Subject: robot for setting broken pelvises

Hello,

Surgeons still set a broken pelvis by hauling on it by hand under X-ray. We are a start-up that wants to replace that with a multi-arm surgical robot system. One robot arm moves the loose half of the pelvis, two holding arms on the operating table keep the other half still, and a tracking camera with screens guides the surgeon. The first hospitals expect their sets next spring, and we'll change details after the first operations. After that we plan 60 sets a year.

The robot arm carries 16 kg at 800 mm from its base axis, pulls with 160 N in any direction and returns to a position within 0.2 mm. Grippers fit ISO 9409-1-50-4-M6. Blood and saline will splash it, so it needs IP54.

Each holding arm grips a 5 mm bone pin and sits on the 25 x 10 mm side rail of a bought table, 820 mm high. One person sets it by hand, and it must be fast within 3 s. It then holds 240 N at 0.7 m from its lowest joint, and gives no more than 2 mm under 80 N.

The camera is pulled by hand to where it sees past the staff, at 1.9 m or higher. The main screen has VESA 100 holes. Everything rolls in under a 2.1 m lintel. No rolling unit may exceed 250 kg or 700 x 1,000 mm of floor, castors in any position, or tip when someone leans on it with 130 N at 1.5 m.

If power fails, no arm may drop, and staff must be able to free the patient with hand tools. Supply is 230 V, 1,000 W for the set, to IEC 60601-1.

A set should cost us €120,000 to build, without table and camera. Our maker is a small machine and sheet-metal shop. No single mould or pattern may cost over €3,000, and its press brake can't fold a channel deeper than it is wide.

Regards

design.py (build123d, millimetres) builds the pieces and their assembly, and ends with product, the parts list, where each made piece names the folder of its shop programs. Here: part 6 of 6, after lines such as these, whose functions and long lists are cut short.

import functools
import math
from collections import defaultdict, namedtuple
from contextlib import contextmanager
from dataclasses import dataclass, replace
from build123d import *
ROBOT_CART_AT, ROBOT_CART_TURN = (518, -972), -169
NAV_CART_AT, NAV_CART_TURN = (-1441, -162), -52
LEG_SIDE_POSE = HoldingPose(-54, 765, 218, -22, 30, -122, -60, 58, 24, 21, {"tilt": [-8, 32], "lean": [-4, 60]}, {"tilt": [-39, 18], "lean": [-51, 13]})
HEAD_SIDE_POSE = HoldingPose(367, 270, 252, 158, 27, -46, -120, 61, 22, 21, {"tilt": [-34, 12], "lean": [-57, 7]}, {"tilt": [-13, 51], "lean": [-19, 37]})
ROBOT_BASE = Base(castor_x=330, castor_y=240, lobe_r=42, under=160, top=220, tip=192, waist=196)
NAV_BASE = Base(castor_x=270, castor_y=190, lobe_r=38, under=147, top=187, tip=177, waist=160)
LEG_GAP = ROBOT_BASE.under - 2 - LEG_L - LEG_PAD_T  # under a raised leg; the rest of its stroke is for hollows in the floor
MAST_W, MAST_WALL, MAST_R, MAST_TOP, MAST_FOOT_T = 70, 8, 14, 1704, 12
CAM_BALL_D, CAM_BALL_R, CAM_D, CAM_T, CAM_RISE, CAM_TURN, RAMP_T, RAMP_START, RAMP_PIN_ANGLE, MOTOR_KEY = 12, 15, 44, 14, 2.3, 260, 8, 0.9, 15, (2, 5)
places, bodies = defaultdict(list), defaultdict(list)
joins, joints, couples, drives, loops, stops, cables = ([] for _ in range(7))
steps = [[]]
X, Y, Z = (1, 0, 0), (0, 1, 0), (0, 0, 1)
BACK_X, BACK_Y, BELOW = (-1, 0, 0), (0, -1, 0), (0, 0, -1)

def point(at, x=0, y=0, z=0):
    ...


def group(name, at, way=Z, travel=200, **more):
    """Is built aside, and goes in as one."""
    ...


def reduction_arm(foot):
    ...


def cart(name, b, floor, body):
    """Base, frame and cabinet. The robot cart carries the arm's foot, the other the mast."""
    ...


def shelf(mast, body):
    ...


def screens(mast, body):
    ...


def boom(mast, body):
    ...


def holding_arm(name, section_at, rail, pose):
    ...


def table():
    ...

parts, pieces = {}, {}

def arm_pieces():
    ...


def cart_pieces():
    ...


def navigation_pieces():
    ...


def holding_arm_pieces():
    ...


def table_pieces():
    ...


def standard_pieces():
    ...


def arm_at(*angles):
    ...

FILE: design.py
if __name__ == "__main__":
    bodies["frame"] = []
    robot_floor, navigation_floor = Pos(*ROBOT_CART_AT) * Rot(0, 0, ROBOT_CART_TURN), Pos(*NAV_CART_AT) * Rot(0, 0, NAV_CART_TURN)
    with group("robot cart", Pos()):
        flange = reduction_arm(cart("Robot", ROBOT_BASE, robot_floor, "frame"))
    with group("navigation cart", Pos(), BACK_X, 1500):
        mast = cart("Navigation", NAV_BASE, navigation_floor, "frame") * Pos(0, 0, MAST_FOOT_T)
        shelf(mast, "frame")
        screens(mast, "frame")
        boom(mast, "frame")
    with group("table", Pos(), Y, 2000):
        leg_section, back_section = table()
        grips = [holding_arm("left", leg_section, "Leg rail-1", LEG_SIDE_POSE), holding_arm("right", back_section, "Back rail-2", HEAD_SIDE_POSE)]
    for kinds in (arm_pieces, cart_pieces, navigation_pieces, holding_arm_pieces, table_pieces, standard_pieces):
        kinds()

    assembly = Compound(children=[
        *[at * parts["Robot base"] for at in places["Robot base"]],  # Robot base
        *[at * parts["Castor stem"] for at in places["Castor stem"]],  # Castor stem
        *[at * parts["Castor hood"] for at in places["Castor hood"]],  # Castor hood
        *[at * parts["Castor wheels"] for at in places["Castor wheels"]],  # Castor wheels
        *[at * parts["Castor tyres"] for at in places["Castor tyres"]],  # Castor tyres
        *[at * parts["Jack case"] for at in places["Jack case"]],  # Jack case
        *[at * parts["Jack ram"] for at in places["Jack ram"]],  # Jack ram
        *[at * parts["Cap screw M6x25"] for at in places["Cap screw M6x25"]],  # Cap screw M6x25
        *[at * parts["Leg sleeve"] for at in places["Leg sleeve"]],  # Leg sleeve
        *[at * parts["Countersunk screw M3x10"] for at in places["Countersunk screw M3x10"]],  # Countersunk screw M3x10
        *[at * parts["Leg foot"] for at in places["Leg foot"]],  # Leg foot
        *[at * parts["Cap screw M8x16"] for at in places["Cap screw M8x16"]],  # Cap screw M8x16
        *[at * parts["Leg pad"] for at in places["Leg pad"]],  # Leg pad
        *[at * parts["Floor plate"] for at in places["Floor plate"]],  # Floor plate
        *[at * parts["Frame post"] for at in places["Frame post"]],  # Frame post
        *[at * parts["Deck plate"] for at in places["Deck plate"]],  # Deck plate
        *[at * parts["Cover stud"] for at in places["Cover stud"]],  # Cover stud
        *[at * parts["Deck grommet"] for at in places["Deck grommet"]],  # Deck grommet
        *[at * parts["Cap screw M8x20"] for at in places["Cap screw M8x20"]],  # Cap screw M8x20
        *[at * parts["Battery unit"] for at in places["Battery unit"]],  # Battery unit
        *[at * parts["Cap screw M5x8"] for at in places["Cap screw M5x8"]],  # Cap screw M5x8
        *[at * parts["Ballast block"] for at in places["Ballast block"]],  # Ballast block
        *[at * parts["Cap screw M8x60"] for at in places["Cap screw M8x60"]],  # Cap screw M8x60
        *[at * parts["Arm controller"] for at in places["Arm controller"]],  # Arm controller
        *[at * parts["Transformer"] for at in places["Transformer"]],  # Transformer
        *[at * parts["Power supply"] for at in places["Power supply"]],  # Power supply
        *[at * parts["Earth terminal"] for at in places["Earth terminal"]],  # Earth terminal
        *[at * parts["Dowel 8x20"] for at in places["Dowel 8x20"]],  # Dowel 8x20
        *[at * parts["Arm foot"] for at in places["Arm foot"]],  # Arm foot
        *[at * parts["Cap screw M8x25"] for at in places["Cap screw M8x25"]],  # Cap screw M8x25
        *[at * parts["Robot hood"] for at in places["Robot hood"]],  # Robot hood
        *[at * parts["Front rim"] for at in places["Front rim"]],  # Front rim
        *[at * parts["Rear rim"] for at in places["Rear rim"]],  # Rear rim
        *[at * parts["Side grille"] for at in places["Side grille"]],  # Side grille
        *[at * parts["Stop button"] for at in places["Stop button"]],  # Stop button
        *[at * parts["Stop button head"] for at in places["Stop button head"]],  # Stop button head
        *[at * parts["Stop contacts"] for at in places["Stop contacts"]],  # Stop contacts
        *[at * parts["Key panel"] for at in places["Key panel"]],  # Key panel
        *[at * parts["Cap screw M6x75"] for at in places["Cap screw M6x75"]],  # Cap screw M6x75
        *[at * parts["Front cover"] for at in places["Front cover"]],  # Front cover
        *[at * parts["Cover washer"] for at in places["Cover washer"]],  # Cover washer
        *[at * parts["Button screw M4x12"] for at in places["Button screw M4x12"]],  # Button screw M4x12
        *[at * parts["Collar gasket"] for at in places["Collar gasket"]],  # Collar gasket
        *[at * parts["Robot collar"] for at in places["Robot collar"]],  # Robot collar
        *[at * parts["Collar seal"] for at in places["Collar seal"]],  # Collar seal
        *[at * parts["Tapping screw 3.5x13"] for at in places["Tapping screw 3.5x13"]],  # Tapping screw 3.5x13
        *[at * parts["Tongue tape"] for at in places["Tongue tape"]],  # Tongue tape
        *[at * parts["Tongue"] for at in places["Tongue"]],  # Tongue
        *[at * parts["Rear panel"] for at in places["Rear panel"]],  # Rear panel
        *[at * parts["Fan"] for at in places["Fan"]],  # Fan
        *[at * parts["Button screw M4x10"] for at in places["Button screw M4x10"]],  # Button screw M4x10
        *[at * parts["Mains inlet"] for at in places["Mains inlet"]],  # Mains inlet
        *[at * parts["Button screw M3x8"] for at in places["Button screw M3x8"]],  # Button screw M3x8
        *[at * parts["Button screw M5x10"] for at in places["Button screw M5x10"]],  # Button screw M5x10
        *[at * parts["Lock nut M5"] for at in places["Lock nut M5"]],  # Lock nut M5
        *[at * parts["Network socket"] for at in places["Network socket"]],  # Network socket
        *[at * parts["Socket nut"] for at in places["Socket nut"]],  # Socket nut
        *[at * parts["Handle block"] for at in places["Handle block"]],  # Handle block
        *[at * parts["Handle"] for at in places["Handle"]],  # Handle
        *[at * parts["Countersunk screw M5x55"] for at in places["Countersunk screw M5x55"]],  # Countersunk screw M5x55
        *[at * parts["Large housing"] for at in places["Large housing"]],  # Large housing
        *[at * parts["Large motor can"] for at in places["Large motor can"]],  # Large motor can
        *[at * parts["Wave spring"] for at in places["Wave spring"]],  # Wave spring
        *[at * parts["Large stator"] for at in places["Large stator"]],  # Large stator
        *[at * parts["Large windings"] for at in places["Large windings"]],  # Large windings
        *[at * parts["Large rotor shaft"] for at in places["Large rotor shaft"]],  # Large rotor shaft
        *[at * parts["Large rotor"] for at in places["Large rotor"]],  # Large rotor
        *[at * parts["Bearing inner ring"] for at in places["Bearing inner ring"]],  # Bearing inner ring
        *[at * parts["Bearing outer ring"] for at in places["Bearing outer ring"]],  # Bearing outer ring
        *[at * parts["Cable tube bush"] for at in places["Cable tube bush"]],  # Cable tube bush
        *[at * parts["Large grease shield"] for at in places["Large grease shield"]],  # Large grease shield
        *[at * parts["Large gear housing"] for at in places["Large gear housing"]],  # Large gear housing
        *[at * parts["Large gear output"] for at in places["Large gear output"]],  # Large gear output
        *[at * parts["Large wave generator"] for at in places["Large wave generator"]],  # Large wave generator
        *[at * parts["Cap screw M5x25"] for at in places["Cap screw M5x25"]],  # Cap screw M5x25
        *[at * parts["Large joint seal"] for at in places["Large joint seal"]],  # Large joint seal
        *[at * parts["Large output flange"] for at in places["Large output flange"]],  # Large output flange
        *[at * parts["Large cable tube"] for at in places["Large cable tube"]],  # Large cable tube
        *[at * parts["Harness grommet"] for at in places["Harness grommet"]],  # Harness grommet
        *[at * parts["Cap screw M5x16"] for at in places["Cap screw M5x16"]],  # Cap screw M5x16
        *[at * parts["Large clutch shim"] for at in places["Large clutch shim"]],  # Large clutch shim
        *[at * parts["Large clutch spring"] for at in places["Large clutch spring"]],  # Large clutch spring
        *[at * parts["Clutch plate"] for at in places["Clutch plate"]],  # Clutch plate
        *[at * parts["Clutch lining"] for at in places["Clutch lining"]],  # Clutch lining
        *[at * parts["Brake star"] for at in places["Brake star"]],  # Brake star
        *[at * parts["Circlip"] for at in places["Circlip"]],  # Circlip
        *[at * parts["Motor encoder ring"] for at in places["Motor encoder ring"]],  # Motor encoder ring
        *[at * parts["Lead grommet"] for at in places["Lead grommet"]],  # Lead grommet
        *[at * parts["Brake solenoid"] for at in places["Brake solenoid"]],  # Brake solenoid
        *[at * parts["Brake pin"] for at in places["Brake pin"]],  # Brake pin
        *[at * parts["Cap screw M2.5x6"] for at in places["Cap screw M2.5x6"]],  # Cap screw M2.5x6
        *[at * parts["Standoff"] for at in places["Standoff"]],  # Standoff
        *[at * parts["Drive board"] for at in places["Drive board"]],  # Drive board
        *[at * parts["Encoder reader"] for at in places["Encoder reader"]],  # Encoder reader
        *[at * parts["Cap screw M3x6"] for at in places["Cap screw M3x6"]],  # Cap screw M3x6
        *[at * parts["Output encoder ring"] for at in places["Output encoder ring"]],  # Output encoder ring
        *[at * parts["Large gasket"] for at in places["Large gasket"]],  # Large gasket
        *[at * parts["Large cap"] for at in places["Large cap"]],  # Large cap
        *[at * parts["Cap screw M3x16"] for at in places["Cap screw M3x16"]],  # Cap screw M3x16
        *[at * parts["Countersunk screw M4x12"] for at in places["Countersunk screw M4x12"]],  # Countersunk screw M4x12
        *[at * parts["Large band"] for at in places["Large band"]],  # Large band
        *[at * parts["Upper arm tube"] for at in places["Upper arm tube"]],  # Upper arm tube
        *[at * parts["Upper arm tube root"] for at in places["Upper arm tube root"]],  # Upper arm tube root
        *[at * parts["Hardened pin 4x8"] for at in places["Hardened pin 4x8"]],  # Hardened pin 4x8
        *[at * parts["Upper arm tube tip"] for at in places["Upper arm tube tip"]],  # Upper arm tube tip
        *[at * parts["Medium housing"] for at in places["Medium housing"]],  # Medium housing
        *[at * parts["Medium motor can"] for at in places["Medium motor can"]],  # Medium motor can
        *[at * parts["Medium stator"] for at in places["Medium stator"]],  # Medium stator
        *[at * parts["Medium windings"] for at in places["Medium windings"]],  # Medium windings
        *[at * parts["Medium rotor shaft"] for at in places["Medium rotor shaft"]],  # Medium rotor shaft
        *[at * parts["Medium rotor"] for at in places["Medium rotor"]],  # Medium rotor
        *[at * parts["Medium grease shield"] for at in places["Medium grease shield"]],  # Medium grease shield
        *[at * parts["Medium gear housing"] for at in places["Medium gear housing"]],  # Medium gear housing
        *[at * parts["Medium gear output"] for at in places["Medium gear output"]],  # Medium gear output
        *[at * parts["Medium wave generator"] for at in places["Medium wave generator"]],  # Medium wave generator
        *[at * parts["Cap screw M4x20"] for at in places["Cap screw M4x20"]],  # Cap screw M4x20
        *[at * parts["Medium joint seal"] for at in places["Medium joint seal"]],  # Medium joint seal
        *[at * parts["Medium output flange"] for at in places["Medium output flange"]],  # Medium output flange
        *[at * parts["Medium cable tube"] for at in places["Medium cable tube"]],  # Medium cable tube
        *[at * parts["Cap screw M4x12"] for at in places["Cap screw M4x12"]],  # Cap screw M4x12
        *[at * parts["Medium clutch shim"] for at in places["Medium clutch shim"]],  # Medium clutch shim
        *[at * parts["Medium clutch spring"] for at in places["Medium clutch spring"]],  # Medium clutch spring
        *[at * parts["Medium gasket"] for at in places["Medium gasket"]],  # Medium gasket
        *[at * parts["Medium cap"] for at in places["Medium cap"]],  # Medium cap
        *[at * parts["Medium band"] for at in places["Medium band"]],  # Medium band
        *[at * parts["Elbow casting"] for at in places["Elbow casting"]],  # Elbow casting
        *[at * parts["Forearm tube"] for at in places["Forearm tube"]],  # Forearm tube
        *[at * parts["Forearm tube root"] for at in places["Forearm tube root"]],  # Forearm tube root
        *[at * parts["Forearm tube tip"] for at in places["Forearm tube tip"]],  # Forearm tube tip
        *[at * parts["Long small housing"] for at in places["Long small housing"]],  # Long small housing
        *[at * parts["Small motor can"] for at in places["Small motor can"]],  # Small motor can
        *[at * parts["Small stator"] for at in places["Small stator"]],  # Small stator
        *[at * parts["Small windings"] for at in places["Small windings"]],  # Small windings
        *[at * parts["Small rotor shaft"] for at in places["Small rotor shaft"]],  # Small rotor shaft
        *[at * parts["Small rotor"] for at in places["Small rotor"]],  # Small rotor
        *[at * parts["Small grease shield"] for at in places["Small grease shield"]],  # Small grease shield
        *[at * parts["Small gear housing"] for at in places["Small gear housing"]],  # Small gear housing
        *[at * parts["Small gear output"] for at in places["Small gear output"]],  # Small gear output
        *[at * parts["Small wave generator"] for at in places["Small wave generator"]],  # Small wave generator
        *[at * parts["Small joint seal"] for at in places["Small joint seal"]],  # Small joint seal
        *[at * parts["Small output flange"] for at in places["Small output flange"]],  # Small output flange
        *[at * parts["Small cable tube"] for at in places["Small cable tube"]],  # Small cable tube
        *[at * parts["Cap screw M3x10"] for at in places["Cap screw M3x10"]],  # Cap screw M3x10
        *[at * parts["Small clutch shim"] for at in places["Small clutch shim"]],  # Small clutch shim
        *[at * parts["Small clutch spring"] for at in places["Small clutch spring"]],  # Small clutch spring
        *[at * parts["Small gasket"] for at in places["Small gasket"]],  # Small gasket
        *[at * parts["Small cap"] for at in places["Small cap"]],  # Small cap
        *[at * parts["Small band"] for at in places["Small band"]],  # Small band
        *[at * parts["Small housing"] for at in places["Small housing"]],  # Small housing
        *[at * parts["Tool housing"] for at in places["Tool housing"]],  # Tool housing
        *[at * parts["Force sensor"] for at in places["Force sensor"]],  # Force sensor
        *[at * parts["Dowel 6x10"] for at in places["Dowel 6x10"]],  # Dowel 6x10
        *[at * parts["Tool converter"] for at in places["Tool converter"]],  # Tool converter
        *[at * parts["M8 socket"] for at in places["M8 socket"]],  # M8 socket
        *[at * parts["Tool flange"] for at in places["Tool flange"]],  # Tool flange
        *[at * parts["Gripper adapter"] for at in places["Gripper adapter"]],  # Gripper adapter
        *[at * parts["Cap screw M6x16"] for at in places["Cap screw M6x16"]],  # Cap screw M6x16
        *[at * parts["Navigation base"] for at in places["Navigation base"]],  # Navigation base
        *[at * parts["Ballast slab"] for at in places["Ballast slab"]],  # Ballast slab
        *[at * parts["Cap screw M8x200"] for at in places["Cap screw M8x200"]],  # Cap screw M8x200
        *[at * parts["Computer"] for at in places["Computer"]],  # Computer
        *[at * parts["Mast foot"] for at in places["Mast foot"]],  # Mast foot
        *[at * parts["Mast"] for at in places["Mast"]],  # Mast
        *[at * parts["Mast cap"] for at in places["Mast cap"]],  # Mast cap
        *[at * parts["Navigation hood"] for at in places["Navigation hood"]],  # Navigation hood
        *[at * parts["Cap screw M6x55"] for at in places["Cap screw M6x55"]],  # Cap screw M6x55
        *[at * parts["Navigation collar"] for at in places["Navigation collar"]],  # Navigation collar
        *[at * parts["Shelf wall plate"] for at in places["Shelf wall plate"]],  # Shelf wall plate
        *[at * parts["Shelf bracket"] for at in places["Shelf bracket"]],  # Shelf bracket
        *[at * parts["Shelf plate"] for at in places["Shelf plate"]],  # Shelf plate
        *[at * parts["Shelf"] for at in places["Shelf"]],  # Shelf
        *[at * parts["Cap screw M5x12"] for at in places["Cap screw M5x12"]],  # Cap screw M5x12
        *[at * parts["Grommet"] for at in places["Grommet"]],  # Grommet
        *[at * parts["Blind grommet"] for at in places["Blind grommet"]],  # Blind grommet
        *[at * parts["Stub wall plate"] for at in places["Stub wall plate"]],  # Stub wall plate
        *[at * parts["Stub tube"] for at in places["Stub tube"]],  # Stub tube
        *[at * parts["Tube sleeve"] for at in places["Tube sleeve"]],  # Tube sleeve
        *[at * parts["Axle bush"] for at in places["Axle bush"]],  # Axle bush
        *[at * parts["Friction washer"] for at in places["Friction washer"]],  # Friction washer
        *[at * parts["Small screen"] for at in places["Small screen"]],  # Small screen
        *[at * parts["Small screen glass"] for at in places["Small screen glass"]],  # Small screen glass
        *[at * parts["Tilt bracket"] for at in places["Tilt bracket"]],  # Tilt bracket
        *[at * parts["Cap screw M4x10"] for at in places["Cap screw M4x10"]],  # Cap screw M4x10
        *[at * parts["Hardened pin 4x60"] for at in places["Hardened pin 4x60"]],  # Hardened pin 4x60
        *[at * parts["Shoulder screw"] for at in places["Shoulder screw"]],  # Shoulder screw
        *[at * parts["Axle washer"] for at in places["Axle washer"]],  # Axle washer
        *[at * parts["Lock nut M8"] for at in places["Lock nut M8"]],  # Lock nut M8
        *[at * parts["Screen wall plate"] for at in places["Screen wall plate"]],  # Screen wall plate
        *[at * parts["Screen block"] for at in places["Screen block"]],  # Screen block
        *[at * parts["Cap screw M6x20"] for at in places["Cap screw M6x20"]],  # Cap screw M6x20
        *[at * parts["Hardened pin 6x20"] for at in places["Hardened pin 6x20"]],  # Hardened pin 6x20
        *[at * parts["Screen root stop washer"] for at in places["Screen root stop washer"]],  # Screen root stop washer
        *[at * parts["Link bar"] for at in places["Link bar"]],  # Link bar
        *[at * parts["Link hub"] for at in places["Link hub"]],  # Link hub
        *[at * parts["Pivot bush"] for at in places["Pivot bush"]],  # Pivot bush
        *[at * parts["Hardened pin 6x12"] for at in places["Hardened pin 6x12"]],  # Hardened pin 6x12
        *[at * parts["Hub plug"] for at in places["Hub plug"]],  # Hub plug
        *[at * parts["Screen pivot spring"] for at in places["Screen pivot spring"]],  # Screen pivot spring
        *[at * parts["Pivot bolt"] for at in places["Pivot bolt"]],  # Pivot bolt
        *[at * parts["Screen head stop washer"] for at in places["Screen head stop washer"]],  # Screen head stop washer
        *[at * parts["Screen plate"] for at in places["Screen plate"]],  # Screen plate
        *[at * parts["Hub cap"] for at in places["Hub cap"]],  # Hub cap
        *[at * parts["Cap screw M3x8"] for at in places["Cap screw M3x8"]],  # Cap screw M3x8
        *[at * parts["Screen"] for at in places["Screen"]],  # Screen
        *[at * parts["Screen glass"] for at in places["Screen glass"]],  # Screen glass
        *[at * parts["Boom root stop washer"] for at in places["Boom root stop washer"]],  # Boom root stop washer
        *[at * parts["Boom pivot spring"] for at in places["Boom pivot spring"]],  # Boom pivot spring
        *[at * parts["Boom elbow stop washer"] for at in places["Boom elbow stop washer"]],  # Boom elbow stop washer
        *[at * parts["Knuckle block"] for at in places["Knuckle block"]],  # Knuckle block
        *[at * parts["Knuckle cheek"] for at in places["Knuckle cheek"]],  # Knuckle cheek
        *[at * parts["Boom half left"] for at in places["Boom half left"]],  # Boom half left
        *[at * parts["Boom half right"] for at in places["Boom half right"]],  # Boom half right
        *[at * parts["Gas spring tube"] for at in places["Gas spring tube"]],  # Gas spring tube
        *[at * parts["Gas spring rod"] for at in places["Gas spring rod"]],  # Gas spring rod
        *[at * parts["Boom spacer"] for at in places["Boom spacer"]],  # Boom spacer
        *[at * parts["Hardened pin 8x60"] for at in places["Hardened pin 8x60"]],  # Hardened pin 8x60
        *[at * parts["Levelling rod"] for at in places["Levelling rod"]],  # Levelling rod
        *[at * parts["Long spacer"] for at in places["Long spacer"]],  # Long spacer
        *[at * parts["Hardened pin 8x50"] for at in places["Hardened pin 8x50"]],  # Hardened pin 8x50
        *[at * parts["Cheek sleeve"] for at in places["Cheek sleeve"]],  # Cheek sleeve
        *[at * parts["Short spacer"] for at in places["Short spacer"]],  # Short spacer
        *[at * parts["Knuckle cover"] for at in places["Knuckle cover"]],  # Knuckle cover
        *[at * parts["Boom cover"] for at in places["Boom cover"]],  # Boom cover
        *[at * parts["Button screw M3x5"] for at in places["Button screw M3x5"]],  # Button screw M3x5
        *[at * parts["Cable hook"] for at in places["Cable hook"]],  # Cable hook
        *[at * parts["Pivot cap"] for at in places["Pivot cap"]],  # Pivot cap
        *[at * parts["Tracker pan stop washer"] for at in places["Tracker pan stop washer"]],  # Tracker pan stop washer
        *[at * parts["Pan hub"] for at in places["Pan hub"]],  # Pan hub
        *[at * parts["Drop tube"] for at in places["Drop tube"]],  # Drop tube
        *[at * parts["Tracker pivot spring"] for at in places["Tracker pivot spring"]],  # Tracker pivot spring
        *[at * parts["Tracker"] for at in places["Tracker"]],  # Tracker
        *[at * parts["Tracker filters"] for at in places["Tracker filters"]],  # Tracker filters
        *[at * parts["Tracker front"] for at in places["Tracker front"]],  # Tracker front
        *[at * parts["Tracker camera"] for at in places["Tracker camera"]],  # Tracker camera
        *[at * parts["Tracker bracket"] for at in places["Tracker bracket"]],  # Tracker bracket
        *[at * parts["Grip bracket"] for at in places["Grip bracket"]],  # Grip bracket
        *[at * parts["Cap screw M4x16"] for at in places["Cap screw M4x16"]],  # Cap screw M4x16
        *[at * parts["Tracker grip"] for at in places["Tracker grip"]],  # Tracker grip
        *[at * parts["Table plinth"] for at in places["Table plinth"]],  # Table plinth
        *[at * parts["Table base"] for at in places["Table base"]],  # Table base
        *[at * parts["Table panel"] for at in places["Table panel"]],  # Table panel
        *[at * parts["Table bellows"] for at in places["Table bellows"]],  # Table bellows
        *[at * parts["Table frame"] for at in places["Table frame"]],  # Table frame
        *[at * parts["Seat cushion"] for at in places["Seat cushion"]],  # Seat cushion
        *[at * parts["Leg plate"] for at in places["Leg plate"]],  # Leg plate
        *[at * parts["Leg cushion"] for at in places["Leg cushion"]],  # Leg cushion
        *[at * parts["Back plate"] for at in places["Back plate"]],  # Back plate
        *[at * parts["Back cushion"] for at in places["Back cushion"]],  # Back cushion
        *[at * parts["Head plate"] for at in places["Head plate"]],  # Head plate
        *[at * parts["Head cushion"] for at in places["Head cushion"]],  # Head cushion
        *[at * parts["Leg rail"] for at in places["Leg rail"]],  # Leg rail
        *[at * parts["Seat rail"] for at in places["Seat rail"]],  # Seat rail
        *[at * parts["Back rail"] for at in places["Back rail"]],  # Back rail
        *[at * parts["Head rail"] for at in places["Head rail"]],  # Head rail
        *[at * parts["Table lever"] for at in places["Table lever"]],  # Table lever
        *[at * parts["Table button"] for at in places["Table button"]],  # Table button
        *[at * parts["Rail clamp"] for at in places["Rail clamp"]],  # Rail clamp
        *[at * parts["Post key"] for at in places["Post key"]],  # Post key
        *[at * parts["Rail jaw"] for at in places["Rail jaw"]],  # Rail jaw
        *[at * parts["Set screw M12x20"] for at in places["Set screw M12x20"]],  # Set screw M12x20
        *[at * parts["Upper link tube"] for at in places["Upper link tube"]],  # Upper link tube
        *[at * parts["Elbow hub"] for at in places["Elbow hub"]],  # Elbow hub
        *[at * parts["Rod bush"] for at in places["Rod bush"]],  # Rod bush
        *[at * parts["Lead clip"] for at in places["Lead clip"]],  # Lead clip
        *[at * parts["Button screw M3x6"] for at in places["Button screw M3x6"]],  # Button screw M3x6
        *[at * parts["Button screw M6x12"] for at in places["Button screw M6x12"]],  # Button screw M6x12
        *[at * parts["Hardened pin 8x20"] for at in places["Hardened pin 8x20"]],  # Hardened pin 8x20
        *[at * parts["Elbow drag spring"] for at in places["Elbow drag spring"]],  # Elbow drag spring
        *[at * parts["Upper push rod"] for at in places["Upper push rod"]],  # Upper push rod
        *[at * parts["Socket ring"] for at in places["Socket ring"]],  # Socket ring
        *[at * parts["Shoulder cup"] for at in places["Shoulder cup"]],  # Shoulder cup
        *[at * parts["Dowel 4x10"] for at in places["Dowel 4x10"]],  # Dowel 4x10
        *[at * parts["Shoulder drag spring"] for at in places["Shoulder drag spring"]],  # Shoulder drag spring
        *[at * parts["Ramp plate"] for at in places["Ramp plate"]],  # Ramp plate
        *[at * parts["Ball cage"] for at in places["Ball cage"]],  # Ball cage
        *[at * parts["Cam ball"] for at in places["Cam ball"]],  # Cam ball
        *[at * parts["Motor carrier"] for at in places["Motor carrier"]],  # Motor carrier
        *[at * parts["Lock motor"] for at in places["Lock motor"]],  # Lock motor
        *[at * parts["Lock motor shaft"] for at in places["Lock motor shaft"]],  # Lock motor shaft
        *[at * parts["Countersunk screw M3x12"] for at in places["Countersunk screw M3x12"]],  # Countersunk screw M3x12
        *[at * parts["Thrust shaft washer"] for at in places["Thrust shaft washer"]],  # Thrust shaft washer
        *[at * parts["Thrust balls"] for at in places["Thrust balls"]],  # Thrust balls
        *[at * parts["Thrust housing washer"] for at in places["Thrust housing washer"]],  # Thrust housing washer
        *[at * parts["Lock cam"] for at in places["Lock cam"]],  # Lock cam
        *[at * parts["Set screw M4x16"] for at in places["Set screw M4x16"]],  # Set screw M4x16
        *[at * parts["Spring seat"] for at in places["Spring seat"]],  # Spring seat
        *[at * parts["Cam spring"] for at in places["Cam spring"]],  # Cam spring
        *[at * parts["Lock spring"] for at in places["Lock spring"]],  # Lock spring
        *[at * parts["Button screw M4x8"] for at in places["Button screw M4x8"]],  # Button screw M4x8
        *[at * parts["Link grommet"] for at in places["Link grommet"]],  # Link grommet
        *[at * parts["Board spacer"] for at in places["Board spacer"]],  # Board spacer
        *[at * parts["Lock board"] for at in places["Lock board"]],  # Lock board
        *[at * parts["Shoulder socket"] for at in places["Shoulder socket"]],  # Shoulder socket
        *[at * parts["Shoulder ball"] for at in places["Shoulder ball"]],  # Shoulder ball
        *[at * parts["Countersunk screw M6x25"] for at in places["Countersunk screw M6x25"]],  # Countersunk screw M6x25
        *[at * parts["Upper link inner shell"] for at in places["Upper link inner shell"]],  # Upper link inner shell
        *[at * parts["Friction cone"] for at in places["Friction cone"]],  # Friction cone
        *[at * parts["Fore link tube"] for at in places["Fore link tube"]],  # Fore link tube
        *[at * parts["Fore push rod"] for at in places["Fore push rod"]],  # Fore push rod
        *[at * parts["Ball cup"] for at in places["Ball cup"]],  # Ball cup
        *[at * parts["Ball socket"] for at in places["Ball socket"]],  # Ball socket
        *[at * parts["Joint ball"] for at in places["Joint ball"]],  # Joint ball
        *[at * parts["Countersunk screw M5x12"] for at in places["Countersunk screw M5x12"]],  # Countersunk screw M5x12
        *[at * parts["Fore link inner shell"] for at in places["Fore link inner shell"]],  # Fore link inner shell
        *[at * parts["Elbow wedge"] for at in places["Elbow wedge"]],  # Elbow wedge
        *[at * parts["Fore wedge"] for at in places["Fore wedge"]],  # Fore wedge
        *[at * parts["Lock nut M12"] for at in places["Lock nut M12"]],  # Lock nut M12
        *[at * parts["Bolt washer"] for at in places["Bolt washer"]],  # Bolt washer
        *[at * parts["Cap screw M12x120"] for at in places["Cap screw M12x120"]],  # Cap screw M12x120
        *[at * parts["Upper link outer shell"] for at in places["Upper link outer shell"]],  # Upper link outer shell
        *[at * parts["Key hole plug"] for at in places["Key hole plug"]],  # Key hole plug
        *[at * parts["Shoulder bulb left"] for at in places["Shoulder bulb left"]],  # Shoulder bulb left
        *[at * parts["Button screw M3x12"] for at in places["Button screw M3x12"]],  # Button screw M3x12
        *[at * parts["Shoulder bulb right"] for at in places["Shoulder bulb right"]],  # Shoulder bulb right
        *[at * parts["Fore link outer shell"] for at in places["Fore link outer shell"]],  # Fore link outer shell
        *[at * parts["Release key"] for at in places["Release key"]],  # Release key
        *[at * parts["Wrist bulb left"] for at in places["Wrist bulb left"]],  # Wrist bulb left
        *[at * parts["Wrist bulb right"] for at in places["Wrist bulb right"]],  # Wrist bulb right
        *[at * parts["Pin grip"] for at in places["Pin grip"]],  # Pin grip
        *[at * parts["Quick pin"] for at in places["Quick pin"]],  # Quick pin
        *[at * parts["Grip knob"] for at in places["Grip knob"]],  # Grip knob
        *[at * parts["Post head"] for at in places["Post head"]],  # Post head
        *[at * parts["Hardened pin 6x40"] for at in places["Hardened pin 6x40"]],  # Hardened pin 6x40
        *[at * parts["Post"] for at in places["Post"]],  # Post
        *[at * parts["Post washer"] for at in places["Post washer"]],  # Post washer
        *[at * parts["Knob spacer"] for at in places["Knob spacer"]],  # Knob spacer
        *[at * parts["Post knob"] for at in places["Post knob"]],  # Post knob
    ])

    # Electrics
    # Mains 230 V, 3.5 A a cart: inlet with switch and two fuses, isolating transformer, then the controller or computer and the 24 V supply.
    #   Earth: from the inlet to a screw on the floor plate, and from two more screws there to the shell and the rear panel.
    # 48 V, 8 A and briefly 12 A, from the arm controller through its two safety relays: two 1.5 mm2 cores on XT30 plugs (15 A, 30 A peak) and an RS-485 pair
    #   run from board to board through the hollow shafts. The plugs pass the bores one by one; the slit grommets go in after them.
    #   The pair has three-pin plugs, which don't fit the brake's two-pin socket, and a TVS array at each socket. Its screen is grounded on the middle pin, at one end of each run.
    #   Each drive board feeds its motor (three-phase bridge, 10 A, 15 A peak; three 1.3 mm2 cores on an MR30 plug, 15 A, 30 A peak) and its brake solenoid
    #   (low-side switch: 0.67 A to pull in, one joint after the other, then pulsed to 0.17 A), and reads its two encoders, the three phase currents and the bus voltage.
    #   The large motors give 0.36 N m an ampere, so 9.7 A is their rated torque; above 90 degrees a second they run with a weakened field.
    #   The controller's braking chopper lies on the arm's side of the relays, is fed by the bus itself, and holds it under 54 V.
    # 24 V, 0.6 A, from the converter in the tool housing, where the 48 V cores end: the force sensor (0.1 A, on the RS-485 pair) and, through it, the tool's socket.
    # 24 V, 14 A, from each cart's supply: the fan, and the screens through the computer's USB-C ports. In the robot cart the battery unit (10 A, 3 Ah) backs this rail,
    #   which feeds the link socket (3 A) through a fuse, and the four jacks' drivers (1.7 A each) through the two safety relays. The jacks run only while the arm stands braked.
    #   The key "legs up" works a relay of its own, which feeds the jacks in that sense only while it is held, also without mains or with the stop pressed.
    #   With a flat battery, a hex key winds each jack up.
    # 24 V, 1.5 A at each holding arm's socket: the lock board's bridge turns the lock motor either way, and a low-side switch lifts its brake.
    #   The controller keeps the robot arm braked whenever a lock is open or moving, so that the set stays under 1,000 W.
    #   The brake pins let a stretched arm settle about 25 mm, so until friction brakes replace them no lock may open with a pelvis in the gripper.
    #   A lock opens while both keys on its own fore link are held and the key panel allows it, and shuts when one is let go. The board reports it locked
    #   only if the motor's encoder has counted the cam's whole turn and the current has shown the springs' force.
    #   The stop button or a loss of mains takes the allowing signal away, and an open lock shuts within 2 s on the battery; none may open unless that is charged.
    #   With its cable pulled a shut lock stays shut, and an open arm rests on its drag springs until a hex key on the elbow's bolt locks it.
    #   A branched link cable from the robot cart's socket feeds both arms, and carries data to the navigation cart.
    # Stop button: two closed contacts feed the safety relays. Pressing it stops the jacks at once and shuts the locks; the arm's motors brake, and after 0.5 s the 48 V drops
    #   and the brake pins fall in. If the mains fails, they fall in at speed, and the stars slip. Key panel: inputs of the controller.
    #   In surgery the arm works with its shoulder toward the cart's front, and the controller's safety limits keep the links off the deck behind the foot, where the button is.
    # Tracker: one Ethernet cable with 48 V, 0.5 A, from the computer through mast, hollow bolts and boom.
    product = {
        "name": "Pelvic fracture reduction robot",
        "yearly": 60,
        "pieces": pieces,
        "bodies": dict(bodies),
        "joins": joins,
        "joints": joints,
        "stops": stops,
        "loops": loops,
        "couples": couples,
        "drives": drives,
        "cables": cables,
        "order": steps[0],
        "tools": [{"on": "Tool flange-1", "at": point(flange), "payload_kg": 16}],
        "carries": [{"on": [grip], "newtons": 240} for grip, _ in grips],
        "show": [
            {"move": {**{f"leg {k}": LEG_GAP for k in (1, 2, 3, 4)}, "boom elbow": 35, "boom lift": -10, "tracker pan": 40, "tracker tilt": 30, "screen root": -20,
                      "left lock": -CAM_TURN, "right lock": -CAM_TURN}, "seconds": 1.2},
            {"move": {"left elbow": 8, "right elbow": 10}, "seconds": 0.8},
            {"move": {"left lock": 0, "right lock": 0}, "seconds": 1},
            {"move": arm_at(80, -22, 178, -107, 7, -165), "seconds": 2},
            {"move": arm_at(79, -9, 161, -111, 8, -167), "seconds": 1},
            {"move": arm_at(88, -6, 156, -106, -12, -123), "seconds": 1.2},
            {"move": arm_at(79, -9, 161, -111, 8, -187), "seconds": 1}],
        "spec": {"grams": 624000, "volts": 230, "watts": 1000, "mates": [["Tool flange-1", "PCD 50"], ["Screen plate-1", "VESA 100"]]},
    }
